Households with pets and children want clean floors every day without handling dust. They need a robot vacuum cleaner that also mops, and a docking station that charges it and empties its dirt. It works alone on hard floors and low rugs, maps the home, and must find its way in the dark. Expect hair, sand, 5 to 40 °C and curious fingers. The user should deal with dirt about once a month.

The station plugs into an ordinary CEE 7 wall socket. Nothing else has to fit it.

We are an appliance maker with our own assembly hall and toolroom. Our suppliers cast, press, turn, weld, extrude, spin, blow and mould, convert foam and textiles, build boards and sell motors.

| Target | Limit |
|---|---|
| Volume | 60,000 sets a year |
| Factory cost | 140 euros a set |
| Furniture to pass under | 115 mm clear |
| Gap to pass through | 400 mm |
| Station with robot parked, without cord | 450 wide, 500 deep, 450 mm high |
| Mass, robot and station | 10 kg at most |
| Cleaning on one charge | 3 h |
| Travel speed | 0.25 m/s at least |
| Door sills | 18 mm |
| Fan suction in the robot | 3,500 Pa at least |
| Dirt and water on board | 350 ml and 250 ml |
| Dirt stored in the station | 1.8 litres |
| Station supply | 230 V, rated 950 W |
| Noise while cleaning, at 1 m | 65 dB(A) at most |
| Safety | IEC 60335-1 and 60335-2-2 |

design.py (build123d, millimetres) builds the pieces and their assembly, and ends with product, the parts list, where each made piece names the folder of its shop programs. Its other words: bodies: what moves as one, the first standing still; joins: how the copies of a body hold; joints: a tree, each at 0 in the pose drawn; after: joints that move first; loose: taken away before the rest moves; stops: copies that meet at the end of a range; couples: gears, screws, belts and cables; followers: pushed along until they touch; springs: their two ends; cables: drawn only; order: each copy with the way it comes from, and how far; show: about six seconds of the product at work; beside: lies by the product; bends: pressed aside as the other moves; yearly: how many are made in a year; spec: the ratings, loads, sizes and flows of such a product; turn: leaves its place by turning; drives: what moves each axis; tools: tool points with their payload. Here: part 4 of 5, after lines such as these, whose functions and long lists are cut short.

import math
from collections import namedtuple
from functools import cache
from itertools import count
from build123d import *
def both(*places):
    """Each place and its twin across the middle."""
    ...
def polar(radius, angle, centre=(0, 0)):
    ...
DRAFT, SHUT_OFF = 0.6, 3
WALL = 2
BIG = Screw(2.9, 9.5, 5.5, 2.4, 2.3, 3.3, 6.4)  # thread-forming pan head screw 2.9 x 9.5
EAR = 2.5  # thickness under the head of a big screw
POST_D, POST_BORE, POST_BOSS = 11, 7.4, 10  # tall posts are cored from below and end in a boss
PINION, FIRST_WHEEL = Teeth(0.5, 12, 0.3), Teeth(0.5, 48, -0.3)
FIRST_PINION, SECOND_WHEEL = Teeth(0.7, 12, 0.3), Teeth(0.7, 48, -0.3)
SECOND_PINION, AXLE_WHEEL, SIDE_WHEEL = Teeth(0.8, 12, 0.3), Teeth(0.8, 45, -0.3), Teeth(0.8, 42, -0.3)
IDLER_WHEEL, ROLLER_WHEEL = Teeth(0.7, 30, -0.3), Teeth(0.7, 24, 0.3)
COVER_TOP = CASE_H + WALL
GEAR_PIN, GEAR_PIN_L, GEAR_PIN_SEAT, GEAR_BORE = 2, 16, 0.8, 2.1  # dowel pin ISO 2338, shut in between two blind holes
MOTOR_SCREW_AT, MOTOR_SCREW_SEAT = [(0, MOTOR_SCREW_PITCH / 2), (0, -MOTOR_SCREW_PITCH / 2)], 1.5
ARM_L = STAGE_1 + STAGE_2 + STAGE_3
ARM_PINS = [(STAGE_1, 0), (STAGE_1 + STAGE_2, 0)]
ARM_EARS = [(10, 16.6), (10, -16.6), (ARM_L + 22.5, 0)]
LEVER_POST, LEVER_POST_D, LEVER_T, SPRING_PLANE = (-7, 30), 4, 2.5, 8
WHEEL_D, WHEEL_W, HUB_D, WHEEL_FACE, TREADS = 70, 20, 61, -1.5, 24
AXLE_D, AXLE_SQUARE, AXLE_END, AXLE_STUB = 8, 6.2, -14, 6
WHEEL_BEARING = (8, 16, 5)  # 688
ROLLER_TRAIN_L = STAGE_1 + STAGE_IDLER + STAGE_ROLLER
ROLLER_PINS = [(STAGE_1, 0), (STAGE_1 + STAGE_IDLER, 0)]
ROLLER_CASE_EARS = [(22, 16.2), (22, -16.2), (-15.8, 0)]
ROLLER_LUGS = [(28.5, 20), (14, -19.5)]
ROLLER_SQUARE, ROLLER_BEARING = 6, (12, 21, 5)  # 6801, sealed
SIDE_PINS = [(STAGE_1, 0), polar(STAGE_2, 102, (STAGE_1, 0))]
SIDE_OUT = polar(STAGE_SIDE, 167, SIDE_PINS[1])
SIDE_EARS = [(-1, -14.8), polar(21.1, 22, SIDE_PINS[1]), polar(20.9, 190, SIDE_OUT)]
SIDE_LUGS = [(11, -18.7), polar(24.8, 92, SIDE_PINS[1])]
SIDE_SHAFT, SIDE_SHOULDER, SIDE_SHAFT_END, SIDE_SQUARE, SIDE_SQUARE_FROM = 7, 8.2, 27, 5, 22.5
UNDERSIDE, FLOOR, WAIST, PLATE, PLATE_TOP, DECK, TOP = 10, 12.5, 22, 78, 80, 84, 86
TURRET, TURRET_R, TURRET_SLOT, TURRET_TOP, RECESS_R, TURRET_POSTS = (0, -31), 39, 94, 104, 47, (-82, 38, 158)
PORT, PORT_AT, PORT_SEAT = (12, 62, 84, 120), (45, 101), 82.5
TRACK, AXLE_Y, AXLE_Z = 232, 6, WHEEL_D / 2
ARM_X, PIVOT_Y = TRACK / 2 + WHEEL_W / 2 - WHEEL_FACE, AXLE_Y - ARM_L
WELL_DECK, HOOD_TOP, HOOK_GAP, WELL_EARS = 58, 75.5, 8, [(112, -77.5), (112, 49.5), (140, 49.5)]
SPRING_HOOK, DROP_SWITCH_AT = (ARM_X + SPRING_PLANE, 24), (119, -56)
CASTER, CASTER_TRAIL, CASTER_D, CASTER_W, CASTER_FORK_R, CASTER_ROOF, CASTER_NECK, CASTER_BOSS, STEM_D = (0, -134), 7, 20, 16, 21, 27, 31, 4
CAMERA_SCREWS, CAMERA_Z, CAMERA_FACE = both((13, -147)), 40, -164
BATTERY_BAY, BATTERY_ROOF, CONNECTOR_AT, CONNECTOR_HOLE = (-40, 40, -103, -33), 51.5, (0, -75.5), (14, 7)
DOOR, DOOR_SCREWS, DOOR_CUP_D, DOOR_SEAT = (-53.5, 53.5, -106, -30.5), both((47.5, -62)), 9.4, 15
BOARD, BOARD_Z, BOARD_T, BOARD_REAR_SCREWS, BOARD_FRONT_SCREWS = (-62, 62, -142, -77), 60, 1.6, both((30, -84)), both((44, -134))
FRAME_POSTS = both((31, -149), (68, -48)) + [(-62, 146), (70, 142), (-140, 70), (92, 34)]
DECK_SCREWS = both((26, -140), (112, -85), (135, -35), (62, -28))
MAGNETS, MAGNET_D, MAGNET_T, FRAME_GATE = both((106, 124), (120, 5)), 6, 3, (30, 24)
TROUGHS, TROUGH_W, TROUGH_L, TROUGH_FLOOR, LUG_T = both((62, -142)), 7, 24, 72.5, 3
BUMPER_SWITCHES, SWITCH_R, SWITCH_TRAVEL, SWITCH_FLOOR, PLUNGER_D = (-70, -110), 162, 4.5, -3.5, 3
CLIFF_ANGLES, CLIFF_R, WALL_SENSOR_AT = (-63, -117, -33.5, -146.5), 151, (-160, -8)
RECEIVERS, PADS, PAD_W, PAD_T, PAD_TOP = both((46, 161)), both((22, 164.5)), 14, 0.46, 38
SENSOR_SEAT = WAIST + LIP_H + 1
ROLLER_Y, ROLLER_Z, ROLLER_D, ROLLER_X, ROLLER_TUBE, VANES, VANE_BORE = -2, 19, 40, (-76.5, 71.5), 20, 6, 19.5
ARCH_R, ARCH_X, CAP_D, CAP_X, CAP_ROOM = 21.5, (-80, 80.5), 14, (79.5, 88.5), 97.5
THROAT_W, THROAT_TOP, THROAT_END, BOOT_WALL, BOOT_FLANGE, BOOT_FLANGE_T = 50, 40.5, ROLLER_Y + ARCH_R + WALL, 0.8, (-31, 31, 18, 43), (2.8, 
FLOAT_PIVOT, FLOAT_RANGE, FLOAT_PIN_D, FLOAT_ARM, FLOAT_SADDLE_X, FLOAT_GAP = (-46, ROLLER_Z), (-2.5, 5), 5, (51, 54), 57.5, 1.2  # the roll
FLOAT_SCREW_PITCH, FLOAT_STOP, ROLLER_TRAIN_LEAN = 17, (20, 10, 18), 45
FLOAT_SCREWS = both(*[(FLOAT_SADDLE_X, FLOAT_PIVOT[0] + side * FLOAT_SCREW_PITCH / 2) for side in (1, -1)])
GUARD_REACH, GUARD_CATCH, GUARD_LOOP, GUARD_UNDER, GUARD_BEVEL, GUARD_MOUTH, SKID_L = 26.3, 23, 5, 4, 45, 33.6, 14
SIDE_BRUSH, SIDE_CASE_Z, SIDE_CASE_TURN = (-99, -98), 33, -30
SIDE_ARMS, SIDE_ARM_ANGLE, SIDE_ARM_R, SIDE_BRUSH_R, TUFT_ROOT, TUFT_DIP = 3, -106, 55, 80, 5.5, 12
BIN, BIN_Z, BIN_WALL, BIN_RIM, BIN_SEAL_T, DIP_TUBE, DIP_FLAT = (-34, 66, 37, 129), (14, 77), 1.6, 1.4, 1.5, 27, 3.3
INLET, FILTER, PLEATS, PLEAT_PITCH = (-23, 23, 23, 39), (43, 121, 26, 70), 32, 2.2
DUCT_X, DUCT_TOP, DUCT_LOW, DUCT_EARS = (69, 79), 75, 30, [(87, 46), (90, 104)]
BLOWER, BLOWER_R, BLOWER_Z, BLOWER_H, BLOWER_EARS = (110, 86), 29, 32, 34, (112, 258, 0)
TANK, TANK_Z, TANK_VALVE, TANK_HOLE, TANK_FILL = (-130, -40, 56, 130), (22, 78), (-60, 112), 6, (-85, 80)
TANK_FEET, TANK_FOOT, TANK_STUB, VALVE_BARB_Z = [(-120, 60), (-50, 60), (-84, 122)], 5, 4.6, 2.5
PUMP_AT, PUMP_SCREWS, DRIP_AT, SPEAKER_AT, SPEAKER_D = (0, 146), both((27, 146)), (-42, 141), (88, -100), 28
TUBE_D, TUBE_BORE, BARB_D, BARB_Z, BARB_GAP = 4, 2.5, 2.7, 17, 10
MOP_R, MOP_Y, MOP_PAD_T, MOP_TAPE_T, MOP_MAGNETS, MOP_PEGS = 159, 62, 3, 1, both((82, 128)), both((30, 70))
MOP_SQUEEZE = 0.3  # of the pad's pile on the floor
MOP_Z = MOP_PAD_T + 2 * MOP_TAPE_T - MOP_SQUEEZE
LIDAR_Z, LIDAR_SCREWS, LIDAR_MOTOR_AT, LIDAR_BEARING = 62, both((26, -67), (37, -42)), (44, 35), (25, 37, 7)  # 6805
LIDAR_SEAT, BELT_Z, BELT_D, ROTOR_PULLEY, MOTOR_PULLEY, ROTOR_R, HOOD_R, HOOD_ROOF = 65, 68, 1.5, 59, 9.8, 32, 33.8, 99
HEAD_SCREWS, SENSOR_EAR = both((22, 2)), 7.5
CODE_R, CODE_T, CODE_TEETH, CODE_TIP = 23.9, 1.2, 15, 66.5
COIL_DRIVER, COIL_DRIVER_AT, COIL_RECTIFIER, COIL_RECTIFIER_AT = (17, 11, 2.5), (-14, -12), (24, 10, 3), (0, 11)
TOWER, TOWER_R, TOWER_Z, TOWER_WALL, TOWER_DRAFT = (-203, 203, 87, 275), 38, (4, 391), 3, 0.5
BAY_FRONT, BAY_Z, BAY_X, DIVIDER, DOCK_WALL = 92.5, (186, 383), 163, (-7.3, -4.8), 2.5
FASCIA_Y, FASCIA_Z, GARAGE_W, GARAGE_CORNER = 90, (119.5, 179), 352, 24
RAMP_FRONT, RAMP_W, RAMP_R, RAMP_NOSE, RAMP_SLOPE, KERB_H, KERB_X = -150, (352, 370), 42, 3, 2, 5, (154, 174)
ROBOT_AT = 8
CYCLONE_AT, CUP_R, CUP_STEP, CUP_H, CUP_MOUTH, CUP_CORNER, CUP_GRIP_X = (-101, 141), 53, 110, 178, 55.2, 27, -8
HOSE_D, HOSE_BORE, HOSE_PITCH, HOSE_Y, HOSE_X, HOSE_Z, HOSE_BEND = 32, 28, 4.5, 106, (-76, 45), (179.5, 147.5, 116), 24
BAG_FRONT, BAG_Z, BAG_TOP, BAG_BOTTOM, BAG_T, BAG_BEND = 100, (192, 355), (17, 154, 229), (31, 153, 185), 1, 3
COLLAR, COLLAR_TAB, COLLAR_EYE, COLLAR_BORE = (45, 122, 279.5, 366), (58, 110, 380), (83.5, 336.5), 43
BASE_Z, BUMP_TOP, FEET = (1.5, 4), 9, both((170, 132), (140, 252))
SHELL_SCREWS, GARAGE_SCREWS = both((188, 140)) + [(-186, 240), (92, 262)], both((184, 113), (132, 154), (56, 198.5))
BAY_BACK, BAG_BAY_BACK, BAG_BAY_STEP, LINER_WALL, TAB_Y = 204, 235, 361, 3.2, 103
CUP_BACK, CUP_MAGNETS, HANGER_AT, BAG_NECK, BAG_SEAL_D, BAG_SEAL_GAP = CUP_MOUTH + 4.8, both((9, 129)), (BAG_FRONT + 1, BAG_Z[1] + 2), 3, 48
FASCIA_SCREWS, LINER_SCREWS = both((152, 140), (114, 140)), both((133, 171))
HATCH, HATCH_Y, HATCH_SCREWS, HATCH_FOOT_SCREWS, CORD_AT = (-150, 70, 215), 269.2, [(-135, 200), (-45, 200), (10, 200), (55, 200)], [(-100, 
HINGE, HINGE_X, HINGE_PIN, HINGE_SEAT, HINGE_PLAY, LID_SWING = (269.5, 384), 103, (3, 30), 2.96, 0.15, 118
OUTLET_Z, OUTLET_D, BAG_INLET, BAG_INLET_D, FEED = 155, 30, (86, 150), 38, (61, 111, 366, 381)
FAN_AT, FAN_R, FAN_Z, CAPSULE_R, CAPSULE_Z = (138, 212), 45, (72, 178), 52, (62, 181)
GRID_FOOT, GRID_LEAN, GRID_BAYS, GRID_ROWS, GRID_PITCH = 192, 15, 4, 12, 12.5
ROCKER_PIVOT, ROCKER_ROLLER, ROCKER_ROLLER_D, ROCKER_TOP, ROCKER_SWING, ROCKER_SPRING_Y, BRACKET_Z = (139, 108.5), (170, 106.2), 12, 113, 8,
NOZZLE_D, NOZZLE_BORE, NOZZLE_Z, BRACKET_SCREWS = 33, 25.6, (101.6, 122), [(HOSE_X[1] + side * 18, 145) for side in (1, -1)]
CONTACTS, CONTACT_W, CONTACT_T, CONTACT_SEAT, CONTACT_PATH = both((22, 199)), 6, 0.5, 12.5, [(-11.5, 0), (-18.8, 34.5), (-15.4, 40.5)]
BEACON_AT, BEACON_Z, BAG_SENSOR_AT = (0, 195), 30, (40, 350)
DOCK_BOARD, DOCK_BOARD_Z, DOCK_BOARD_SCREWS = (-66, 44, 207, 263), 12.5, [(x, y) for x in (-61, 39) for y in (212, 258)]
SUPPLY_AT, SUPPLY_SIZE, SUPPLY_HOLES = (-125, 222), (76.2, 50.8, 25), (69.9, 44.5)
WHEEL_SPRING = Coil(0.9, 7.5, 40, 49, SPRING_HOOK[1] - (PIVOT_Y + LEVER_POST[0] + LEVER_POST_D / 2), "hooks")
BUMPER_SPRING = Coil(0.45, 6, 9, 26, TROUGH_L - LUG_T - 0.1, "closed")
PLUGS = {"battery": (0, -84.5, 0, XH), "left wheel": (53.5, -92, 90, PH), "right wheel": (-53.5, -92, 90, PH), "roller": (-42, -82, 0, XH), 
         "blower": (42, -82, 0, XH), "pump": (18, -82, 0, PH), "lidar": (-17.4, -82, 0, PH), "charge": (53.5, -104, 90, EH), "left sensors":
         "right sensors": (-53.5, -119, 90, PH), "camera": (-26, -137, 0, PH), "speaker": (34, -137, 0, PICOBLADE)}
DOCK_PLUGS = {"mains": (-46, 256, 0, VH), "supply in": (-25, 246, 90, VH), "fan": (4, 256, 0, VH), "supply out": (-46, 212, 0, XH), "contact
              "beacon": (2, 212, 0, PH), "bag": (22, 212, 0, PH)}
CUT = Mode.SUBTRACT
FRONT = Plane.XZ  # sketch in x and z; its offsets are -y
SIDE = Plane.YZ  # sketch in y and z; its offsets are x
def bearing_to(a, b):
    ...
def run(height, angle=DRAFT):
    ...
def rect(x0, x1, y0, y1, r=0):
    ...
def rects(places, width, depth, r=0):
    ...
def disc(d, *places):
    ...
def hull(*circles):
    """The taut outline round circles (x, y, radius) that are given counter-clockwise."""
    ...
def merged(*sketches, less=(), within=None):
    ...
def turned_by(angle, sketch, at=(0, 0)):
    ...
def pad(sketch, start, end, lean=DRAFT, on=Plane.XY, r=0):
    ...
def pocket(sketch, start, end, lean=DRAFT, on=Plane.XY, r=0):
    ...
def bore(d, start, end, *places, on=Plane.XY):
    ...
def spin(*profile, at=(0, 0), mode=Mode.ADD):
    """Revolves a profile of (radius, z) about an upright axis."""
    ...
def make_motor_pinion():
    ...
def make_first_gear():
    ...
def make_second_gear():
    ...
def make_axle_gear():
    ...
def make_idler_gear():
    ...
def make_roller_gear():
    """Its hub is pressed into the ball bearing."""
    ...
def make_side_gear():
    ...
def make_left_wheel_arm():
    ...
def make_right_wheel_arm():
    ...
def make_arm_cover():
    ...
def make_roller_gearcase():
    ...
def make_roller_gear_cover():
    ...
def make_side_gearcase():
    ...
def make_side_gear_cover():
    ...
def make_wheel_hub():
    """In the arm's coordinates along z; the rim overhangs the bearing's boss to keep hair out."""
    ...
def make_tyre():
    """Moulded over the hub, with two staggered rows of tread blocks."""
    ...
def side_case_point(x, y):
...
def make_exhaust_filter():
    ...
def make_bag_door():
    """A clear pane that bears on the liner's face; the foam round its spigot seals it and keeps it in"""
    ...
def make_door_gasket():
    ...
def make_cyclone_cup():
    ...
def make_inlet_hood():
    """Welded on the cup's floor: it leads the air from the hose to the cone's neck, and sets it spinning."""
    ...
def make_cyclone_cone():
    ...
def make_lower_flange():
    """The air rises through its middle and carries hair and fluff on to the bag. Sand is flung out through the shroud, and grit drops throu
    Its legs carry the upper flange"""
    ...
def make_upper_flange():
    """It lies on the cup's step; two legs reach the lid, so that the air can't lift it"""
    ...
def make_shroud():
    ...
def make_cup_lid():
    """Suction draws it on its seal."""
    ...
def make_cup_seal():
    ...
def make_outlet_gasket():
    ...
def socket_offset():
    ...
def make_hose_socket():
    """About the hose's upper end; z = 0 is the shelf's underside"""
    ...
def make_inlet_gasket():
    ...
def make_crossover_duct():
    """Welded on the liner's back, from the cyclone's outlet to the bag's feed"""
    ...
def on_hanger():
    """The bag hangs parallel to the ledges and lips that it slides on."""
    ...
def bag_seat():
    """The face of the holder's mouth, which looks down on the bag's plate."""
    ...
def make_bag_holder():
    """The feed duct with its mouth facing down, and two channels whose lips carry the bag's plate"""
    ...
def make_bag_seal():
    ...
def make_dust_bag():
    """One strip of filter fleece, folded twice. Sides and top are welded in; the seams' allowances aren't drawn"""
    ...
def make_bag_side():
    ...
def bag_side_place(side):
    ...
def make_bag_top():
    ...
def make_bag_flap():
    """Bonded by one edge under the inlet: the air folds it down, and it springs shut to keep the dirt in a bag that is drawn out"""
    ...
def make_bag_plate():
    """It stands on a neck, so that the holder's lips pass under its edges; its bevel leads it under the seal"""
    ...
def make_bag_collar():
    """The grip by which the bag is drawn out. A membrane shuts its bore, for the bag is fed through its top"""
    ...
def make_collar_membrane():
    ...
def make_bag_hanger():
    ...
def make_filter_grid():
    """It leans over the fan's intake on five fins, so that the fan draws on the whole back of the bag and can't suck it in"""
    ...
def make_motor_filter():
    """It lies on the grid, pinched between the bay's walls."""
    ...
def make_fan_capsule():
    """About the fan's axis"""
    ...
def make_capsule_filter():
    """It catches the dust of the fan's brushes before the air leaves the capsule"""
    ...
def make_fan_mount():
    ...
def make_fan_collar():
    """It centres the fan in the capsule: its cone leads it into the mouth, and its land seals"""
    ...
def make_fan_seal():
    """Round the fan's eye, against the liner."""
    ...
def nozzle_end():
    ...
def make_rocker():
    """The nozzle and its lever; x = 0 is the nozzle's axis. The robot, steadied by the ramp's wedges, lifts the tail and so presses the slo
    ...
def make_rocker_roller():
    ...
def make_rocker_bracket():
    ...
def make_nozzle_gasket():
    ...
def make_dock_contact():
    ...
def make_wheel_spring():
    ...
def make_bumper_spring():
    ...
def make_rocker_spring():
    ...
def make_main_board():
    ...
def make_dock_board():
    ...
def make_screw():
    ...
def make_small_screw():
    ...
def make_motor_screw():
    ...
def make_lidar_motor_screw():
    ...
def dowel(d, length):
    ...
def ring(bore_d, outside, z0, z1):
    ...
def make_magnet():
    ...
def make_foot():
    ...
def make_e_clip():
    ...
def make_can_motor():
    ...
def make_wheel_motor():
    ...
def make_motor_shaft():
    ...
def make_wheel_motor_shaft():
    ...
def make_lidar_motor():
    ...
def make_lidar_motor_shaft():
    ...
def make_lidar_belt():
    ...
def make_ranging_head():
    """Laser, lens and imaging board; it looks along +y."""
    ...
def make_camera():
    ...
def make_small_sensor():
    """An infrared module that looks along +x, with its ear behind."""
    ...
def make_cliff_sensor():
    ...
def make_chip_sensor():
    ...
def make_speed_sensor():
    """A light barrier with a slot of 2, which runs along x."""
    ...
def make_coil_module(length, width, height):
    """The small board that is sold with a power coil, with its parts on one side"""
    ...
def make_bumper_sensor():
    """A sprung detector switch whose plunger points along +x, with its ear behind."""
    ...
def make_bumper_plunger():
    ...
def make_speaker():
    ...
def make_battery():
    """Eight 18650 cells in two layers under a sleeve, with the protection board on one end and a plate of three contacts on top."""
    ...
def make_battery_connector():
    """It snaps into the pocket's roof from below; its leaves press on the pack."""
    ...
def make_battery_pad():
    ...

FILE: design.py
def make_blower():
    """About its axis; the eye faces down, the outlet +x."""
    top = BLOWER_H - 8
    with BuildPart() as blower:
        pad(merged(disc(2 * BLOWER_R), rect(0, BLOWER_R + 1, -BLOWER_R, -10)), 0, top, 0)
        pad(disc(34), top, BLOWER_H, 0)
        pad([turned_by(a, hull((BLOWER_R + 4.5, 0, 3.6), (BLOWER_R - 2, 0, 4.5))) for a in BLOWER_EARS], 0, EAR, 0)
        pocket(merged(disc(2 * BLOWER_R - 3), rect(0, BLOWER_R + 2, -BLOWER_R + 1.5, -11.5)), 1.5, top - 1.5, 0)
        bore(27, 0, 1.5)
        bore(3.06, top - 1.5, BLOWER_H - 1)
        bore(BIG.clear, 0, EAR, *[polar(BLOWER_R + 4.5, a) for a in BLOWER_EARS])
    return blower.part


def impeller(radius, z0, z1, blades):
    pad(disc(2 * radius), z1 - math.copysign(1, z1 - z0), z1, 0)
    pad([turned_by(360 * k / blades, rect(0.25 * radius, 0.9 * radius, 0.36 * radius, 0.36 * radius + 0.8)) for k in range(blades)], z0, z1, 0)


def make_blower_rotor():
    with BuildPart() as rotor:
        impeller(BLOWER_R - 6, 3, 14, 9)
        pad(disc(24), 14, BLOWER_H - 9.6, 0)
        pad(disc(3), 14, BLOWER_H - 1.2, 0)
    return rotor.part


def make_dock_fan():
    """A through-flow vacuum motor, about its axis: fan case above, stator and brush end below."""
    z0, z1 = FAN_Z
    with BuildPart() as fan:
        spin((4.03, z0), (12, z0), (12, z0 + 8), (29, z0 + 12), (29, z0 + 34), (34, z0 + 34), (34, z1 - 34), (FAN_R, z1 - 30), (FAN_R, z1, 3), (18, z1), (18, z1 + 3), (16.5, z1 + 3), (16.5, z1 - 1),
             (FAN_R - 1, z1 - 1, 2), (FAN_R - 1, z1 - 24), (4.03, z1 - 24), (4.03, z1 - 32), (19, z1 - 32), (19, z0 + 14), (4.03, z0 + 14))
        bore(8, z1 - 40, z1 - 23, *[polar(FAN_R - 6, 45 * k) for k in range(8)])
        pad(rect(-40, -28, -6, 6, 1), z0 + 16, z0 + 28, 0)  # brush holders
        pad(rect(28, 40, -6, 6, 1), z0 + 16, z0 + 28, 0)
    return fan.part


def make_dock_fan_rotor():
    z0, z1 = FAN_Z
    with BuildPart() as rotor:
        impeller(FAN_R - 5, z1 - 3, z1 - 14, 9)
        spin((0, z0 + 1), (4, z0 + 1), (4, z0 + 14.1), (11, z0 + 14.1), (11, z0 + 30), (18.5, z0 + 34), (18.5, z1 - 32.1), (4, z1 - 32.1), (4, z1 - 13.5), (0, z1 - 13.5))
    return rotor.part


def make_hepa_filter():
    """Pleats in a soft frame whose flange lies on the bin's wall; x and y are the robot's y and z. The mesh screen on its inner face isn't drawn"""
    y0, y1, z0, z1 = FILTER
    with BuildPart() as cassette:
        pad(rect(y0 + 1.35, y1 - 1.35, z0 - 0.15, z1 + 0.15, 2), 0, -10, 0)
        pad(filter_flange(), 0, 1, 0)
        for face, floor, shift in ((-10, 0.5, -0.25), (1, -9.5, 0.25)):
            pocket(rects([((y0 + y1) / 2 + PLEAT_PITCH * (k + shift - (PLEATS - 1) / 2), (z0 + z1) / 2) for k in range(PLEATS)], PLEAT_PITCH / 2 - 0.4, z1 - z0 - 5), face, floor, 0)
    return cassette.part


def make_pump():
    x = PUMP_SCREWS[0][0]
    with BuildPart() as pump:
        pad(rect(-x + 5, 0, -10, 10, 3), 0.5, 21, 0)
        pad(disc(15.5, (0, 11)), 0, x - 5, 0, SIDE)
        pad(hull((-x, 0, 4), (x, 0, 4)), 8, 8 + EAR, 0)
        pad(disc(BARB_D, *both((BARB_GAP / 2, BARB_Z))), -x + 5, -x - 1, 0, SIDE)
        bore(1.6, -x - 1, -x + 10, *both((BARB_GAP / 2, BARB_Z)), on=SIDE)
        bore(BIG.clear, 8, 8 + EAR, *both((x, 0)))
    return pump.part


def make_tank_valve():
    high, floor = TANK_Z[0] - FLOOR - 1.2, TANK_Z[0] - FLOOR - TANK_STUB - 0.4
    with BuildPart() as valve:
        spin((0, 0), (5.95, 0), (5.95, high), (TANK_HOLE / 2 + 1.2, high), (TANK_HOLE / 2, high - 1.2), (TANK_HOLE / 2, floor), (1.5, floor), (1.5, 1.5), (0, 1.5))
        pad(disc(BARB_D, (0, VALVE_BARB_Z)), -5, -12, 0, FRONT)
        bore(1.6, 0, -12, (0, VALVE_BARB_Z), on=FRONT)
    return valve.part


def make_tank_outlet():
    """The tank's floor lies in the groove between its flanges, and its stub seals in the valve's socket; its slit holds the water until the pump draws."""
    r = TANK_HOLE / 2 + 0.25
    with BuildPart() as grommet:
        spin((1.5, -TANK_STUB), (r - 0.7, -TANK_STUB), (r, 0.8 - TANK_STUB), (r, -1), (r + 2.3, -1), (r + 2.3, 0), (r, 0),
             (r, BIN_WALL), (r + 1, BIN_WALL), (r - 0.5, BIN_WALL + 1.5), (1.5, BIN_WALL + 1.5))
    return grommet.part


def water_tube(*corners):
    with BuildLine() as line:
        FilletPolyline(*corners, radius=2 * TUBE_D)
    path = line.wire()
    with BuildPart() as tube:
        sweep(Plane(path.position_at(0), z_dir=path.tangent_at(0)) * merged(disc(TUBE_D), less=[disc(TUBE_BORE)]), path)
    return tube.part


def make_feed_tube():
    (x, y), barb = TANK_VALVE, (PUMP_AT[1] + BARB_GAP / 2, FLOOR + BARB_Z)
    return water_tube((x, y + 7, FLOOR + VALVE_BARB_Z), (x, y + 18, FLOOR + VALVE_BARB_Z), (DRIP_AT[0] + 5, *barb), (4 - PUMP_SCREWS[0][0], *barb))


def make_drip_tube():
    return water_tube((4 - PUMP_SCREWS[0][0], DRIP_AT[1], FLOOR + BARB_Z), (*DRIP_AT, FLOOR + BARB_Z), (*DRIP_AT, UNDERSIDE))


def make_mop_tape():
    with BuildPart() as tape:
        pad(merged(mop_outline(), less=[mop_outline(13), rect(-60, 60, DRIP_AT[1] - 4, DRIP_AT[1] + 4)]), 0, MOP_TAPE_T, 0)
    return tape.part


def make_hose():
    """Corrugated, in an S from the nozzle up to the socket."""
    (x0, x1), (top, level, foot) = HOSE_X, HOSE_Z
    with BuildLine() as line:
        FilletPolyline((x0, HOSE_Y, top), (x0, HOSE_Y, level), (x1, HOSE_Y, level), (x1, HOSE_Y, foot), radius=HOSE_BEND)
    path = line.wire()
    steps = 2 * round(path.length / HOSE_PITCH)
    planes = [Plane(path.position_at(k / steps), x_dir=(0, 1, 0), z_dir=path.tangent_at(k / steps)) for k in range(steps + 1)]
    with BuildPart() as hose:
        add(Solid.make_loft([Wire.make_circle(HOSE_D / 2 - 1.2 * (k % 2), plane) for k, plane in enumerate(planes)], ruled=True))
        sweep(planes[0] * disc(HOSE_BORE), path, mode=CUT)
    return hose.part


def make_power_supply():
    length, width, height = SUPPLY_SIZE
    with BuildPart() as supply:
        pad(rects([(0, 0)], length, width), 0, BOARD_T, 0)
        pad([rect(-8, 16, -12, 12, 1), disc(16, (-20, 6))], BOARD_T, height, 0)
        pad([disc(8, (23, 8), (23, -4)), rect(-26, -14, -18, -8), rect(-37, -30, -6, 6), rect(30, 37, -6, 6)], BOARD_T, 13, 0)
        bore(3.2, 0, BOARD_T, *[(x - SUPPLY_AT[0], y - SUPPLY_AT[1]) for x, y in supply_screws()])
    return supply.part


def make_strain_relief():
    with BuildPart() as bush:
        spin((3, 6), (7, 6, 0.8), (7, 0), (5.45, 0), (5.45, -DOCK_WALL - 0.1), (6.05, -DOCK_WALL - 0.1), (4.65, -9), (3, -9))
        pocket([rect(-8, 8, side * 4.9, side * 8) for side in (1, -1)], 0, -9, 0)
    return bush.part


def make_mains_plug():
    """CEE 7/17: pins 4.8 across and 19 apart; it lies along x on the floor."""
    with BuildPart() as plug:
        pad(disc(36.5, (0, 18.25)), 0, -18, 0, SIDE)
        pad(rect(-13, 13, 8, 28.5, 6), -18, -48, 8, SIDE)
        pad(disc(4.8, *both((9.5, 18.25))), 0, 19, 0, SIDE)
    return plug.part


# Where the copies stand

FLIP, TO_LEFT, TO_BACK, TO_FRONT = Rot(180, 0, 0), Rot(0, 90, 0), Rot(-90, 0, 0), Rot(90, 0, 0)  # where z points afterwards: down, +x, +y, -y
DOCK = Location()
ROBOT = Pos(0, ROBOT_AT, ramp_height(ROBOT_AT)) * Rot(RAMP_SLOPE, 0, 0)
DOWN_THE_LEAN = (0, -math.sin(math.radians(ROLLER_TRAIN_LEAN)), -math.cos(math.radians(ROLLER_TRAIN_LEAN)))
ARMS = [ROBOT * Plane((side * ARM_X, PIVOT_Y, AXLE_Z), x_dir=(0, 1, 0), z_dir=(side, 0, 0)).location for side in (1, -1)]
ROLLER_CASE = ROBOT * Plane((ARCH_X[0] - WALL, *roller_case_point(0, 0)), x_dir=DOWN_THE_LEAN, z_dir=(-1, 0, 0)).location
ROLLER = ROBOT * Plane((0, ROLLER_Y, ROLLER_Z), x_dir=DOWN_THE_LEAN, z_dir=(1, 0, 0)).location
SIDE_CASE = ROBOT * Pos(*side_case_point(0, 0), SIDE_CASE_Z) * Rot(0, 0, SIDE_CASE_TURN) * FLIP
BRUSH = ROBOT * Pos(*SIDE_BRUSH) * Rot(0, 0, SIDE_ARM_ANGLE)
SWIVEL = ROBOT * Pos(*CASTER)
CASTER_AXLE = SWIVEL * Pos(0, CASTER_TRAIL, CASTER_D / 2) * TO_LEFT
LIDAR = ROBOT * Pos(*TURRET)
LIDAR_MOTOR = LIDAR * Pos(*polar(*LIDAR_MOTOR_AT), LIDAR_Z) * Rot(0, 0, LIDAR_MOTOR_AT[1])
ROBOT_FAN = ROBOT * Pos(*BLOWER, BLOWER_Z)
CYCLONE = Pos(*CYCLONE_AT, shelf(CYCLONE_AT[1])) * Rot(TOWER_DRAFT, 0, 0)
SOCKET = Pos(HOSE_X[0], HOSE_Y, shelf(HOSE_Y) - LINER_WALL) * Rot(TOWER_DRAFT, 0, 0)
BAG = on_hanger()
GRID = Pos((DIVIDER[1] + BAY_X) / 2, GRID_FOOT, shelf(GRID_FOOT + WALL)) * Rot(90 - GRID_LEAN, 0, 0)
ROCKER, DOCK_FAN = Pos(HOSE_X[1], 0, 0), Pos(*FAN_AT)
ROCKER_AXLE, ROLLER_AXLE = (ROCKER * Pos(0, *at) * TO_LEFT for at in (ROCKER_PIVOT, ROCKER_ROLLER))
CORD = Pos(CORD_AT[0], HATCH_Y + DOCK_WALL, CORD_AT[1]) * TO_BACK
PLUG_AT = (60, 360)
TRAVEL, TRAVEL_SLOPE, FLOOR_DROP = 380, 0.615, 4.5  # the way off the ramp, and how far the arms follow the floor there


def row(frame, places, z, turn=Location()):
    return [frame * Pos(*at, z) * turn for at in places]


def facing(frame, seats, z, turn=Location()):
    return [frame * Pos(*at, z) * Rot(0, 0, angle) * turn for at, angle in seats]


def train(frame, centres, meshes, phase=0):
    """The places of a train's gears, from its output back to the motor, each with its teeth in the gaps of the one before."""
    places = [frame * Pos(*centres[0]) * Rot(0, 0, phase)]
    for a, b, (driven, driver) in zip(centres, centres[1:], meshes):
        line = bearing_to(a, b)
        phase = line + 180 + 180 / driver.count - (phase - line) * driven.count / driver.count
        places.append(frame * Pos(*b) * Rot(0, 0, phase))
    return places


WHEEL_MESHES = [(AXLE_WHEEL, SECOND_PINION), (SECOND_WHEEL, FIRST_PINION), (FIRST_WHEEL, PINION)]
ROLLER_MESHES = [(ROLLER_WHEEL, IDLER_WHEEL), (IDLER_WHEEL, FIRST_PINION), (FIRST_WHEEL, PINION)]
SIDE_MESHES = [(SIDE_WHEEL, SECOND_PINION), *WHEEL_MESHES[1:]]
Train = namedtuple("Train", "name on frame pins ears meshes gears copies")
TRAINS = [Train(name, on, frame, pins, ears, meshes, train(frame, [out, *pins[::-1], (0, 0)], meshes, phase), copies) for name, on, frame, pins, ears, out, meshes, phase, copies in (
    ("left wheel", "left arm", ARMS[0], ARM_PINS, ARM_EARS, (ARM_L, 0), WHEEL_MESHES, 0, ("Axle gear-1", "Second gear-1", "First gear-1", "Motor pinion-1")),
    ("right wheel", "right arm", ARMS[1], ARM_PINS, ARM_EARS, (ARM_L, 0), WHEEL_MESHES, 0, ("Axle gear-2", "Second gear-2", "First gear-2", "Motor pinion-2")),
    ("side brush", "robot", SIDE_CASE, SIDE_PINS, SIDE_EARS, SIDE_OUT, SIDE_MESHES, SIDE_CASE_TURN - SIDE_ARM_ANGLE, ("Side gear-1", "Second gear-3", "First gear-3", "Motor pinion-3")),
    ("roller", "brush deck", ROLLER_CASE, ROLLER_PINS, ROLLER_CASE_EARS, (ROLLER_TRAIN_L, 0), ROLLER_MESHES, 0, ("Roller gear-1", "Idler gear-1", "First gear-4", "Motor pinion-4")))]
WHEELS = [t.gears[0] for t in TRAINS[:2]]

CLIFF_SENSORS = facing(ROBOT, [(polar(CLIFF_R, a), a) for a in CLIFF_ANGLES], FLOOR)
WALL_SENSOR = ROBOT * Pos(*WALL_SENSOR_AT, SENSOR_SEAT) * Rot(0, 0, 180)
DOCK_RECEIVERS = facing(ROBOT, [(at, pad_facing(at)) for at in RECEIVERS], SENSOR_SEAT)
DROP_SENSORS = facing(ROBOT, zip(both(DROP_SWITCH_AT), (0, 180)), WELL_DECK + WALL)
BUMPER_SENSORS = facing(ROBOT, [(polar(SWITCH_R, a), a) for a in BUMPER_SWITCHES], SENSOR_SEAT)
PLUNGERS = {f"{side} plunger": place * Pos(0, 0, 4) * TO_LEFT for side, place in zip(("left", "right"), BUMPER_SENSORS)}
BEACON = Pos(*BEACON_AT, BEACON_Z) * Rot(0, 0, -90)
CHARGE_PADS = facing(ROBOT, [(at, pad_facing(at)) for at in PADS], SENSOR_SEAT)
SENSOR_SCREW = Pos(-SENSOR_EAR, 0, WALL)
WHEEL_SPRINGS = row(ROBOT, both((SPRING_HOOK[0], SPRING_HOOK[1] - WHEEL_SPRING.fitted)), AXLE_Z + LEVER_POST[1], TO_BACK)
BUMPER_SPRINGS = row(ROBOT, [(x, y + LUG_T + 0.05) for x, y in TROUGHS], TROUGH_FLOOR + BUMPER_SPRING.outer / 2 + 0.1, TO_BACK)
ROCKER_SPRING_AT = ROCKER * Pos(0, ROCKER_SPRING_Y, ROCKER_TOP)
TABLE_Z = LIDAR_SEAT + LIDAR_BEARING[2] + 1

SCREWS = {
    "left wheel": [WHEELS[0] * Pos(0, 0, AXLE_END - WALL) * FLIP],
    "right wheel": [WHEELS[1] * Pos(0, 0, AXLE_END - WALL) * FLIP],
    "wheel housings": row(ROBOT, both(*WELL_EARS), AXLE_Z + EAR),
    "roller case": [ROLLER_CASE * Pos(*lug, -WALL - 0.7 + run(roller_case_point(*lug)[1] - ROLLER_Z - BIG.head / 2)) * FLIP for lug in ROLLER_LUGS],
    "pivot caps": row(ROBOT, FLOAT_SCREWS, ROLLER_Z + EAR),
    "side case": row(SIDE_CASE, SIDE_LUGS, 0, FLIP),
    "main board": row(ROBOT, BOARD_REAR_SCREWS + BOARD_FRONT_SCREWS, BOARD_Z + BOARD_T),
    "lidar": row(ROBOT, LIDAR_SCREWS, LIDAR_Z + WALL),
    "camera": row(ROBOT, CAMERA_SCREWS, CAMERA_Z + EAR),
    "duct": row(ROBOT, DUCT_EARS, FLOOR + 8 + EAR),
    "blower": row(ROBOT_FAN, [polar(BLOWER_R + 4.5, a) for a in BLOWER_EARS], EAR),
    "pump": row(ROBOT, PUMP_SCREWS, FLOOR + 8 + EAR),
    "top frame": row(ROBOT, FRAME_POSTS, PLATE - POST_BOSS - EAR, FLIP),
    "battery door": row(ROBOT, DOOR_SCREWS, DOOR_SEAT - EAR, FLIP),
    "capsule": row(DOCK, capsule_screws(), CAPSULE_Z[0] + DOCK_WALL),
    "dock boards": row(DOCK, DOCK_BOARD_SCREWS + supply_screws(), DOCK_BOARD_Z + BOARD_T),
    "bracket": row(DOCK, BRACKET_SCREWS, BRACKET_Z + EAR),
    "fascia and liner": [Pos(x, TAB_Y + DOCK_WALL + run(z - FASCIA_Z[0] + 0.2), z) * TO_BACK for x, z in FASCIA_SCREWS + LINER_SCREWS],
    "garage": row(DOCK, GARAGE_SCREWS, BUMP_TOP - EAR, FLIP),
    "shell": row(DOCK, SHELL_SCREWS, BUMP_TOP - EAR, FLIP),
    "back plate": [Pos(x, hatch_seat(x) + EAR, z) * TO_BACK for x, z in HATCH_SCREWS] + [Pos(x, HATCH_Y + DOCK_WALL, z) * TO_BACK for x, z in HATCH_FOOT_SCREWS]}

SMALL_SCREWS = {
    **{t.name: row(t.frame, t.ears, COVER_TOP) for t in TRAINS},
    "brush hub": [BRUSH * Pos(0, 0, SIDE_CASE_Z - SIDE_SHAFT_END - 1.6) * FLIP],
    "cliff sensors": [place * Pos(-SENSOR_EAR, 0, 10) for place in CLIFF_SENSORS],
    "side sensors": [place * SENSOR_SCREW for place in (WALL_SENSOR, *DOCK_RECEIVERS, *DROP_SENSORS)] + [place * Pos(0, 0, PAD_T) for place in CHARGE_PADS],
    "bumper sensors": [place * SENSOR_SCREW for place in BUMPER_SENSORS],
    "turret": row(ROBOT, turret_screws(), PLATE_TOP + WALL),
    "deck": row(ROBOT, DECK_SCREWS, PLATE, FLIP),
    "ranging head": row(LIDAR, HEAD_SCREWS, TABLE_Z + 2 * WALL + 6),
    "dock": row(DOCK, CONTACTS, CONTACT_SEAT + CONTACT_T) + [BEACON * SENSOR_SCREW]}
MOTOR_SCREWS = {t.name: row(t.frame, MOTOR_SCREW_AT, MOTOR_SCREW_SEAT) for t in TRAINS}
PINS = {t.name: row(t.frame, t.pins, GEAR_PIN_SEAT) for t in TRAINS}
MAGNET_PLACES = {"Top frame-1": row(ROBOT, MAGNETS, DECK - 2 * MAGNET_T), "Rear lid-1": row(ROBOT, MAGNETS, DECK - MAGNET_T),
                 "Base pan-1": row(ROBOT, MOP_MAGNETS, UNDERSIDE), "Mop plate-1": row(ROBOT, MOP_MAGNETS, UNDERSIDE - MAGNET_T),
                 "Cyclone cup-1": row(CYCLONE * TO_FRONT, CUP_MAGNETS, -CUP_BACK), "Bay liner-1": row(TO_FRONT, liner_magnets()[1], -liner_magnets()[0] - MAGNET_T)}


def every(groups):
    return [item for group in groups.values() for item in group]


def numbered(piece, groups):
    """The names of a piece's copies, group by group."""
    numbers = count(1)
    return {key: [f"{piece}-{next(numbers)}" for _ in places] for key, places in groups.items()}


def copies(piece, number):
    return [f"{piece}-{k + 1}" for k in range(number)]


screws, small_screws, motor_screws = numbered("Screw", SCREWS), numbered("Small screw", SMALL_SCREWS), numbered("Motor screw", MOTOR_SCREWS)
pins, magnets = numbered("Pin", PINS), numbered("Magnet", MAGNET_PLACES)


def spot(place, *point):
    return [round(v, 4) for v in (place * Pos(*point or (0, 0, 0))).position]


def way(place):
    return [round(v, 7) for v in place.z_axis.direction]


def hinge(name, on, place, **more):
    return {"name": name, "type": "hinge", "on": on, "moves": name, "at": spot(place), "axis": way(place), **more}


def taken_out(name, travel):
    return {"name": name, "type": "slide", "on": "dock", "moves": name, "at": [0, BAY_FRONT, BAY_Z[0]], "axis": way(CYCLONE * TO_FRONT), "range": [0, travel], "loose": True}


def put(names, side=None, travel=60):
    """One step of assembly; the copies come from where the side's z points."""
    step = {"put": [names] if isinstance(names, str) else list(names)}
    return {**step, "from": way(side), "travel": travel} if side else step


def unit(name, side, travel, *steps):
    """Built aside, then put in as one."""
    return [{"group": name, "steps": list(steps)}, put(f"@{name}", side, travel)]


def gearbox(t, case, cover, motor, *first_steps):
    """The steps that fill a gearcase."""
    output, second, first, pinion = t.copies
    stack = (first, second, output) if t.name == "roller" else (first, output, second)
    return [put(case), *first_steps, put(pins[t.name], t.frame, 20), *unit(f"{t.name} motor", t.frame * FLIP, 50, put(motor), put(pinion, t.frame, 15)), put(motor_screws[t.name], t.frame, 20),
            *[put(gear, t.frame, 35) for gear in stack], put(cover, t.frame, 20), put(small_screws[t.name], t.frame, 12)]


def rolled(distance, turn=0):
    """The wheels' angles after a straight run and a turn to the left on the spot."""
    ahead, aside = math.degrees(2 * distance / WHEEL_D), turn * TRACK / WHEEL_D
    return {"left wheel": ahead - aside, "right wheel": ahead + aside, "caster wheel": math.degrees(2 * distance / CASTER_D) + 2 * turn * (AXLE_Y - CASTER[1]) / CASTER_D}


def cleaning(seconds):
    return {"roller": -700 * seconds, "side brush": -400 * seconds, "blower": 1300 * seconds, "lidar": 360 + 500 * seconds}


def cable(d, finish, *points, on="robot", end=None, aside=0, plugged=True):
    """A lead through points of the robot or the dock. It leaves its plug upright, and its last point may ride on another body."""
    frame = DOCK if on == "dock" else ROBOT
    places = [Vector(spot(frame, *point)) for point in points]
    legs = [(b - a).normalized() for a, b in zip(places, places[1:])]
    headings = [(a + b).normalized() for a, b in zip(legs[:1] + legs, legs + legs[-1:])]
    places = [place + Vector(*polar(aside, bearing_to((0, 0), tuple(heading)) + 90)) for place, heading in zip(places, headings)]
    headings[0] = Vector(way(frame)) if plugged else headings[0]
    bodies = [on] * (len(points) - 1) + [end or on]
    return {"d": d, "finish": f"{finish} rubber", "through": [[body, [round(v, 2) for v in place], [round(v, 3) for v in heading]] for body, place, heading in zip(bodies, places, headings)]}


def twin(d, *points, **where):
    """Plus and minus side by side."""
    return [cable(d, colour, *points, aside=side * 0.55 * d, **where) for colour, side in (("red", 1), ("black", -1))]


def out_of(name, toward, radius, shift=0, angle=90):
    """The bend in which a lead leaves the top of its plug, this far along the row of pins."""
    x, y, turn, high = {**PLUGS, **DOCK_PLUGS}[name]
    pin, top = polar(shift, turn, (x, y)), (BOARD_Z if name in PLUGS else DOCK_BOARD_Z) + BOARD_T + high
    return [(*polar(radius - across, toward, pin), top + up) for across, up in (polar(radius, a) for a in range(0, angle + 1, 45))]


def sided(side, *points):
    return [(side * x, y, z) for x, y, z in points]


def round_the_rim(side, z):
    return sided(side, (76, -105, z), (102, -95, z), (140, -72, z), (156, -25, z), (160, 30, z - 2), (148, 79, z - 6), (113, 119, z - 9), (85, 141, z - 24), (64, 155, z - 29))


def made(name, material, finish, **more):
    return {name: {"folder": name.lower().replace(" ", "_"), "material": material, "finish": finish, **more}}


def bought(name, sold_as, material, finish, grams, **more):
    return {name: {"bought": sold_as, "material": material, "finish": finish, "grams": grams, **more}}


def tapped(d, pitch, places):
    return [{"male": False, "d": d, "pitch": pitch, "from": [*at, 0], "to": [*at, -3]} for at in places]


WHITE, PALE, GREY, DARK, BLACK, NATURAL = "#f1f1f3 plastic", "#d8d8dc plastic", "#77777c plastic", "#2c2c2f plastic", "#111113 plastic", "#ece8dc plastic"
SOLD_AS = {"wheel motor": "brushed DC motor 385, 12 V, 9500 rpm, knurled shaft, with Hall encoder", "brush motor": "brushed DC motor 385, 12 V, 9500 rpm, knurled shaft",
           "lidar motor": "brushed DC motor RF-300, 5 V, 2400 rpm, knurled shaft",
           "blower": "brushless blower motor 14.4 V 30 W, 4000 Pa, with driver and speed output", "fan": "through-flow vacuum motor 230 V 950 W with thermal cut-out",
           "switch": "sprung plunger detector switch 5 V 10 mA, 0.3 N, closes after 0.8 mm of its 4.5 mm", "tape": "hook and loop tape, self-adhesive"}
UP, DOWN, AHEAD, BEHIND, LEFT, RIGHT = (ROBOT * turn for turn in (Location(), FLIP, TO_FRONT, TO_BACK, TO_LEFT, TO_LEFT * FLIP))

if __name__ == "__main__":
    screw, small_screw, motor_screw, pin, magnet = make_screw(), make_small_screw(), make_motor_screw(), dowel(GEAR_PIN, GEAR_PIN_L), make_magnet()
    pinion, first_gear, second_gear, axle_gear, arm_cover = make_motor_pinion(), make_first_gear(), make_second_gear(), make_axle_gear(), make_arm_cover()
    tyre, wheel_motor, wheel_motor_shaft, motor_shaft, sensor = make_tyre(), make_wheel_motor(), make_wheel_motor_shaft(), make_motor_shaft(), make_small_sensor()
    assembly = Compound(children=[
        # Dock
        DOCK * make_dock_base(),  # Dock base-1
        DOCK * make_tower_shell(),  # Tower shell-1
        DOCK * make_top_deck(),  # Top deck-1
        DOCK * make_dock_lid(),  # Dock lid-1
        *[Pos(x - HINGE_PIN[1] / 2, *HINGE) * TO_LEFT * dowel(*HINGE_PIN) for x in (HINGE_X, -HINGE_X)],  # Hinge pin
        *[place * make_foot() for place in row(DOCK, FEET, 3)],  # Foot
        DOCK * make_ramp(),  # Ramp-1
        DOCK * make_garage(),  # Garage-1
        DOCK * make_bay_liner(),  # Bay liner-1
        DOCK * make_fascia(),  # Fascia-1
        DOCK * make_back_plate(),  # Back plate-1
        Pos((HATCH[0] + HATCH[1]) / 2, HATCH_Y, 128) * TO_FRONT * make_exhaust_filter(),  # Exhaust filter-1
        DOCK * make_hose(),  # Hose-1
        SOCKET * make_hose_socket(),  # Hose socket-1
        SOCKET * Pos(*socket_offset()) * make_inlet_gasket(),  # Inlet gasket-1
        CYCLONE * make_cyclone_cup(),  # Cyclone cup-1
        CYCLONE * make_inlet_hood(),  # Inlet hood-1
        CYCLONE * make_cyclone_cone(),  # Cyclone cone-1
        CYCLONE * make_lower_flange(),  # Lower flange-1
        CYCLONE * Rot(0, 0, 90) * make_shroud(),  # Shroud-1
        CYCLONE * make_upper_flange(),  # Upper flange-1
        CYCLONE * make_cup_lid(),  # Cup lid-1
        CYCLONE * Pos(0, 0, CUP_H - 0.5) * make_cup_seal(),  # Cup seal-1
        Pos(outlet_at()[0], BAY_BACK, outlet_at()[1]) * TO_FRONT * make_outlet_gasket(),  # Outlet gasket-1
        DOCK * make_crossover_duct(),  # Crossover duct-1
        DOCK * make_bag_holder(),  # Bag holder-1
        bag_seat().location * FLIP * make_bag_seal(),  # Bag seal-1
        BAG * make_dust_bag(),  # Dust bag-1
        *[BAG * bag_side_place(side) * make_bag_side() for side in (0, 1)],  # Bag side
        BAG * Pos(0, 0, BAG_Z[1]) * make_bag_top(),  # Bag top-1
        BAG * Pos(*BAG_INLET, BAG_Z[1] - 1) * make_bag_flap(),  # Bag flap-1
        BAG * Pos(0, 0, BAG_Z[1] + 1) * make_bag_plate(),  # Bag plate-1
        BAG * make_bag_collar(),  # Bag collar-1
        BAG * Pos(COLLAR_EYE[0], BAG_FRONT, COLLAR_EYE[1]) * TO_FRONT * make_collar_membrane(),  # Collar membrane-1
        Pos(0, *HANGER_AT) * TO_LEFT * make_bag_hanger(),  # Bag hanger-1
        DOCK * make_bag_door(),  # Bag door-1
        Pos(0, BAY_FRONT + 4, 0) * TO_FRONT * make_door_gasket(),  # Door gasket-1
        Pos(BAG_SENSOR_AT[0], BAG_BAY_BACK + LINER_WALL + 1, BAG_SENSOR_AT[1]) * TO_FRONT * make_chip_sensor(),  # Bag sensor-1
        GRID * make_filter_grid(),  # Filter grid-1
        GRID * make_motor_filter(),  # Motor filter-1
        DOCK_FAN * make_fan_capsule(),  # Fan capsule-1
        Pos(*FAN_AT, CAPSULE_Z[0] + DOCK_WALL) * make_capsule_filter(),  # Capsule filter-1
        DOCK_FAN * make_fan_mount(),  # Fan mount-1
        DOCK_FAN * make_fan_collar(),  # Fan collar-1
        Pos(*FAN_AT, FAN_Z[1]) * make_fan_seal(),  # Fan seal-1
        DOCK_FAN * make_dock_fan(),  # Dock fan-1
        DOCK_FAN * make_dock_fan_rotor(),  # Dock fan rotor-1
        ROCKER * make_rocker(),  # Rocker-1
        ROCKER * make_rocker_bracket(),  # Rocker bracket-1
        ROCKER * nozzle_end() * FLIP * make_nozzle_gasket(),  # Nozzle gasket-1
        ROLLER_AXLE * make_rocker_roller(),  # Rocker roller-1
        ROCKER_AXLE * Pos(0, 0, -10) * dowel(3, 20),  # Rocker pin-1
        ROLLER_AXLE * Pos(0, 0, -8) * dowel(2, 16),  # Roller pin-1
        ROCKER_SPRING_AT * make_rocker_spring(),  # Rocker spring-1
        *[place * make_dock_contact() for place in row(DOCK, CONTACTS, CONTACT_SEAT)],  # Dock contact
        BEACON * sensor,  # Beacon-1
        Pos(0, 0, DOCK_BOARD_Z) * make_dock_board(),  # Dock board-1
        Pos(*SUPPLY_AT, DOCK_BOARD_Z) * make_power_supply(),  # Power supply-1
        CORD * make_strain_relief(),  # Strain relief-1
        Pos(*PLUG_AT) * make_mains_plug(),  # Mains plug-1
        # Robot: chassis and covers
        ROBOT * make_base_pan(),  # Base pan-1
        ROBOT * make_top_frame(),  # Top frame-1
        ROBOT * make_front_deck(),  # Front deck-1
        ROBOT * make_rear_lid(),  # Rear lid-1
        ROBOT * make_bumper(),  # Bumper-1
        ROBOT * make_sensor_window(),  # Sensor window-1
        *[place * make_bumper_spring() for place in BUMPER_SPRINGS],  # Bumper spring
        LIDAR * make_turret_cap(),  # Turret cap-1
        ROBOT * make_button_pad(),  # Button pad-1
        ROBOT * make_battery_door(),  # Battery door-1
        ROBOT * Pos(0, sum(BATTERY_BAY[2:]) / 2, FLOOR) * make_battery(),  # Battery-1
        ROBOT * Pos(0, sum(BATTERY_BAY[2:]) / 2, BATTERY_ROOF - 3) * make_battery_pad(),  # Battery pad-1
        ROBOT * Pos(*CONNECTOR_AT, BATTERY_ROOF) * make_battery_connector(),  # Battery connector-1
        ROBOT * Pos(0, 0, BOARD_Z) * make_main_board(),  # Main board-1
        # Drives
        ARMS[0] * make_left_wheel_arm(),  # Left wheel arm-1
        ARMS[1] * make_right_wheel_arm(),  # Right wheel arm-1
        *[place * arm_cover for place in ARMS],  # Arm cover
        ROBOT * make_left_wheel_housing(),  # Left wheel housing-1
        ROBOT * make_right_wheel_housing(),  # Right wheel housing-1
        *[place * make_wheel_spring() for place in WHEEL_SPRINGS],  # Wheel spring
        *[place * wheel_motor for place in ARMS],  # Wheel motor
        *[place * wheel_motor_shaft for place in ARMS],  # Wheel motor shaft
        *[t.frame * make_can_motor() for t in TRAINS[2:]],  # Brush motor
        *[t.frame * motor_shaft for t in TRAINS[2:]],  # Brush motor shaft
        *[t.gears[3] * pinion for t in TRAINS],  # Motor pinion
        *[t.gears[2] * first_gear for t in TRAINS],  # First gear
        *[t.gears[1] * second_gear for t in TRAINS[:3]],  # Second gear
        *[place * axle_gear for place in WHEELS],  # Axle gear
        *[place * Pos(0, 0, -WHEEL_BEARING[2]) * ring(WHEEL_BEARING[0], 10.6, 0, WHEEL_BEARING[2]) for place in WHEELS],  # Wheel bearing inner
        *[place * Pos(0, 0, -WHEEL_BEARING[2]) * ring(10.7, WHEEL_BEARING[1], 0, WHEEL_BEARING[2]) for place in WHEELS],  # Wheel bearing outer
        *[place * make_wheel_hub() for place in WHEELS],  # Wheel hub
        *[place * tyre for place in WHEELS],  # Tyre
        SWIVEL * make_caster_fork(),  # Caster fork-1
        SWIVEL * make_caster_stem(),  # Caster stem-1
        SWIVEL * Pos(0, 0, CASTER_BOSS + 0.12) * make_e_clip(),  # Caster clip-1
        CASTER_AXLE * make_caster_wheel(),  # Caster wheel-1
        CASTER_AXLE * Pos(0, 0, -18) * dowel(3, 36),  # Caster pin-1
        # Brushes
        ROBOT * make_brush_housing(),  # Brush housing-1
        *[place * make_pivot_cap() for place in row(ROBOT, both((FLOAT_SADDLE_X, FLOAT_PIVOT[0])), ROLLER_Z)],  # Pivot cap
        ROBOT * make_roller_guard(),  # Roller guard-1
        ROBOT * Pos(0, THROAT_END, UNDERSIDE - 1) * Rot(90 - GUARD_BEVEL, 0, 0) * Pos(0, -1.6, -0.96) * make_guard_blade(),  # Guard blade-1
        ROLLER_CASE * make_roller_gearcase(),  # Roller gearcase-1
        ROLLER_CASE * make_roller_gear_cover(),  # Roller gear cover-1
        TRAINS[3].gears[1] * make_idler_gear(),  # Idler gear-1
        TRAINS[3].gears[0] * make_roller_gear(),  # Roller gear-1
        TRAINS[3].gears[0] * Pos(0, 0, WALL) * ring(ROLLER_BEARING[0], 14.8, 0, ROLLER_BEARING[2]),  # Roller bearing inner-1
        TRAINS[3].gears[0] * Pos(0, 0, WALL) * ring(14.9, ROLLER_BEARING[1], 0, ROLLER_BEARING[2]),  # Roller bearing outer-1
        ROLLER * make_roller_tube(),  # Roller tube-1
        ROLLER * make_roller_vanes(),  # Roller vanes-1
        ROLLER * make_roller_drive_plug(),  # Roller drive plug-1
        ROLLER * make_roller_idle_plug(),  # Roller idle plug-1
        ROLLER * make_felt_washer(),  # Felt washer-1
        ROLLER * make_bearing_cap(),  # Bearing cap-1
        SIDE_CASE * make_side_gearcase(),  # Side gearcase-1
        SIDE_CASE * make_side_gear_cover(),  # Side gear cover-1
        TRAINS[2].gears[0] * make_side_gear(),  # Side gear-1
        BRUSH * make_side_brush(),  # Side brush-1
        *[BRUSH * side_tuft_place(k) * make_bristle_tuft() for k in range(SIDE_ARMS)],  # Bristle tuft
        # Air and water
        ROBOT * Pos(0, BIN[2] + 0.7, 0) * TO_FRONT * make_throat_gasket(),  # Throat gasket-1
        ROBOT * make_dust_bin(),  # Dust bin-1
        ROBOT * make_bin_lid(),  # Bin lid-1
        ROBOT * Pos(0, 0, PLATE - BIN_SEAL_T) * make_bin_seal(),  # Bin seal-1
        ROBOT * Pos(0, BIN[2] + BIN_WALL + run(BIN_Z[1]) + 0.5, 0) * Rot(90 + DRAFT, 0, 0) * make_inlet_flap(),  # Inlet flap-1
        ROBOT * Pos(*PORT_AT, PORT_SEAT) * make_port_flap(),  # Port flap-1
        ROBOT * Pos(BIN[1] - run(BIN_Z[1]), 0, 0) * Rot(0, DRAFT, 0) * SIDE.location * make_hepa_filter(),  # HEPA filter-1
        ROBOT * Pos(DUCT_X[0] - run(FLOOR) - 4, 0, 0) * Rot(0, DRAFT, 0) * SIDE.location * make_filter_gasket(),  # Filter gasket-1
        ROBOT * make_fan_duct(),  # Fan duct-1
        ROBOT * Pos(*BLOWER, DUCT_LOW) * make_blower_gasket(),  # Blower gasket-1
        ROBOT_FAN * make_blower(),  # Blower-1
        ROBOT_FAN * make_blower_rotor(),  # Blower rotor-1
        ROBOT_FAN * Pos(BLOWER_R + 1, -19.5, 13) * SIDE.location * make_muffler(),  # Muffler-1
        ROBOT * make_water_tank(),  # Water tank-1
        ROBOT * make_tank_lid(),  # Tank lid-1
        ROBOT * Pos(*TANK_FILL, PLATE_TOP) * make_tank_plug(),  # Tank plug-1
        ROBOT * Pos(*TANK_VALVE, TANK_Z[0]) * make_tank_outlet(),  # Tank outlet-1
        ROBOT * Pos(*TANK_VALVE, FLOOR) * make_tank_valve(),  # Tank valve-1
        ROBOT * Pos(*PUMP_AT, FLOOR) * make_pump(),  # Pump-1
        ROBOT * make_feed_tube(),  # Feed tube-1
        ROBOT * make_drip_tube(),  # Drip tube-1
        ROBOT * make_mop_plate(),  # Mop plate-1
        ROBOT * Pos(0, 0, MOP_Z - MOP_TAPE_T) * make_mop_tape(),  # Hook tape-1
        ROBOT * Pos(0, 0, MOP_Z - 2 * MOP_TAPE_T) * make_mop_tape(),  # Loop tape-1
        ROBOT * Pos(0, 0, -MOP_SQUEEZE) * make_mop_pad(),  # Mop pad-1
        # Lidar and sensors
        LIDAR * make_lidar_base(),  # Lidar base-1
        LIDAR * make_lidar_rotor(),  # Lidar rotor-1
        LIDAR * make_lidar_hood(),  # Lidar hood-1
        LIDAR * make_ranging_head(),  # Ranging head-1
        LIDAR * Pos(0, 0, LIDAR_SEAT) * ring(LIDAR_BEARING[0], 28.8, 0, LIDAR_BEARING[2]),  # Lidar bearing inner-1
        LIDAR * Pos(0, 0, LIDAR_SEAT) * ring(28.9, LIDAR_BEARING[1], 0, LIDAR_BEARING[2]),  # Lidar bearing outer-1
        LIDAR * ring(9, 20, LIDAR_Z + WALL, TABLE_Z - 3),  # Sending coil-1
        LIDAR * ring(9, 20, TABLE_Z - 2, TABLE_Z),  # Receiving coil-1
        LIDAR * Pos(*COIL_DRIVER_AT, LIDAR_Z) * FLIP * make_coil_module(*COIL_DRIVER),  # Coil driver-1
        LIDAR * Pos(*COIL_RECTIFIER_AT, TABLE_Z + WALL) * make_coil_module(*COIL_RECTIFIER),  # Coil rectifier-1
        LIDAR * Pos(0, -CODE_R, LIDAR_Z + WALL) * make_speed_sensor(),  # Speed sensor-1
        LIDAR_MOTOR * make_lidar_motor(),  # Lidar motor-1
        LIDAR_MOTOR * make_lidar_motor_shaft(),  # Lidar motor shaft-1
        *[place * make_lidar_motor_screw() for place in row(LIDAR, lidar_motor_screws(), LIDAR_Z + WALL)],  # Lidar motor screw
        LIDAR * Pos(*polar(*LIDAR_MOTOR_AT)) * make_lidar_pulley(),  # Lidar pulley-1
        LIDAR * Pos(0, 0, BELT_Z) * make_lidar_belt(),  # Lidar belt-1

        ROBOT * make_camera(),  # Camera-1
        *[place * make_cliff_sensor() for place in CLIFF_SENSORS],  # Cliff sensor
        WALL_SENSOR * sensor,  # Wall sensor-1
        *[place * sensor for place in DOCK_RECEIVERS],  # Dock receiver
        *[place * sensor for place in DROP_SENSORS],  # Drop sensor
        *[place * make_bumper_sensor() for place in BUMPER_SENSORS],  # Bumper sensor
        *[place * make_bumper_plunger() for place in PLUNGERS.values()],  # Bumper plunger
        *[place * make_charge_pad() for place in CHARGE_PADS],  # Charge pad
        ROBOT * Pos(*SPEAKER_AT, FLOOR) * make_speaker(),  # Speaker-1
        # Fasteners
        *[place * screw for place in every(SCREWS)],  # Screw
        *[place * small_screw for place in every(SMALL_SCREWS)],  # Small screw
        *[place * motor_screw for place in every(MOTOR_SCREWS)],  # Motor screw
        *[place * pin for place in every(PINS)],  # Pin
        *[place * magnet for place in every(MAGNET_PLACES)],  # Magnet
    ])

product = {
    "name": "Robot vacuum with self-emptying dock",
    "yearly": 60000,
    "pieces": {
        **made("Dock base", "ABS V0", DARK), **made("Tower shell", "ABS", WHITE), **made("Top deck", "ABS", WHITE), **made("Dock lid", "ABS", WHITE), **made("Ramp", "ABS", PALE),
        **made("Garage", "ABS", GREY), **made("Bay liner", "ABS", WHITE), **made("Fascia", "ABS", WHITE), **made("Back plate", "ABS V0", WHITE),
        **made("Hose socket", "ABS", PALE), **made("Crossover duct", "ABS", WHITE), **made("Bag holder", "ABS", GREY), **made("Bag door", "PC", "clear"),
        **made("Cyclone cup", "PC", "#101014 clear"), **made("Inlet hood", "ABS", DARK), **made("Cyclone cone", "ABS", GREY), **made("Lower flange", "ABS", GREY), **made("Upper flange", "ABS", GREY),
        **made("Shroud", "stainless steel 304", "stainless steel"), **made("Cup lid", "ABS", PALE),
        **made("Dust bag", "fabric", "#f4f4f2 fabric"), **made("Bag side", "fabric", "#f4f4f2 fabric"), **made("Bag top", "fabric", "#f4f4f2 fabric"),
        **made("Bag flap", "rubber EPDM", "#5c5c60 rubber"), **made("Filter grid", "ABS", WHITE), **made("Bag plate", "HIPS", GREY), **made("Bag collar", "HIPS", GREY),
        **made("Collar membrane", "rubber EPDM", "#5c5c60 rubber"), **made("Bag hanger", "stainless steel 304", "stainless steel"),
        **made("Fan capsule", "PP V0", BLACK), **made("Fan mount", "rubber EPDM", "black rubber"), **made("Fan collar", "rubber EPDM", "black rubber"),
        **made("Rocker", "PA6", DARK), **made("Rocker bracket", "ABS", GREY), **made("Rocker roller", "acetal (POM)", NATURAL),
        **made("Dock contact", "phosphor bronze", "nickel", flexible=True), **made("Dock board", "FR4", "green"), **made("Main board", "FR4", "green"),
        **made("Base pan", "PC-ABS", PALE), **made("Top frame", "ABS", WHITE), **made("Front deck", "ABS", WHITE), **made("Rear lid", "ABS", WHITE), **made("Bumper", "PC-ABS", WHITE),
        **made("Sensor window", "PC", BLACK), **made("Turret cap", "PC-ABS", WHITE), **made("Button pad", "silicone", "#ececee rubber"), **made("Battery door", "PC-ABS V0", PALE),
        **made("Left wheel arm", "PA6-GF30", DARK), **made("Right wheel arm", "PA6-GF30", DARK), **made("Arm cover", "PA6-GF30", DARK),
        **made("Left wheel housing", "ABS", GREY), **made("Right wheel housing", "ABS", GREY), **made("Wheel hub", "ABS", GREY), **made("Tyre", "TPU", "black rubber"),
        **made("Motor pinion", "acetal (POM)", NATURAL), **made("First gear", "PA6", NATURAL), **made("Second gear", "acetal (POM)", NATURAL), **made("Axle gear", "PA6", NATURAL),
        **made("Idler gear", "acetal (POM)", NATURAL), **made("Roller gear", "PA6", NATURAL), **made("Side gear", "PA6", NATURAL),
        **made("Caster fork", "PA6", PALE), **made("Caster wheel", "acetal (POM)", PALE), **made("Caster stem", "cold-heading steel C10C", "zinc steel"),
        **made("Brush housing", "ABS", GREY), **made("Pivot cap", "acetal (POM)", NATURAL), **made("Throat gasket", "rubber EPDM", "black rubber"),
        **made("Roller guard", "PC-ABS", GREY), **made("Guard blade", "rubber EPDM", "black rubber"), **made("Roller gearcase", "PA6-GF30", DARK), **made("Roller gear cover", "PA6-GF30", DARK),
        **made("Roller tube", "ABS", GREY), **made("Roller vanes", "TPE", "#d9641e rubber"), **made("Roller drive plug", "ABS", GREY), **made("Roller idle plug", "PA6", GREY),
        **made("Felt washer", "felt", "grey felt"), **made("Bearing cap", "acetal (POM)", NATURAL),
        **made("Side gearcase", "PA6-GF30", DARK), **made("Side gear cover", "PA6-GF30", DARK), **made("Side brush", "TPU", "#8c8c90 rubber"),
        **made("Dust bin", "PC", "clear"), **made("Bin lid", "PC", DARK), **made("Inlet flap", "rubber EPDM", "black rubber"), **made("Port flap", "rubber EPDM", "black rubber"), **made("Fan duct", "ABS", BLACK),
        **made("Water tank", "PC", "clear"), **made("Tank lid", "PC", GREY), **made("Tank plug", "silicone", "#8c8c90 rubber"), **made("Mop plate", "ABS", GREY), **made("Mop pad", "fabric", "#c9c9cd fabric"),
        **made("Lidar base", "PC-ABS", BLACK), **made("Lidar rotor", "PC-ABS", BLACK), **made("Lidar hood", "PC-ABS", BLACK), **made("Lidar pulley", "acetal (POM)", BLACK),
        **made("Door gasket", "foam", "#e4e4e6 foam"), **made("Motor filter", "foam", "#e4e4e6 foam"), **made("Charge pad", "brass C260", "nickel"),
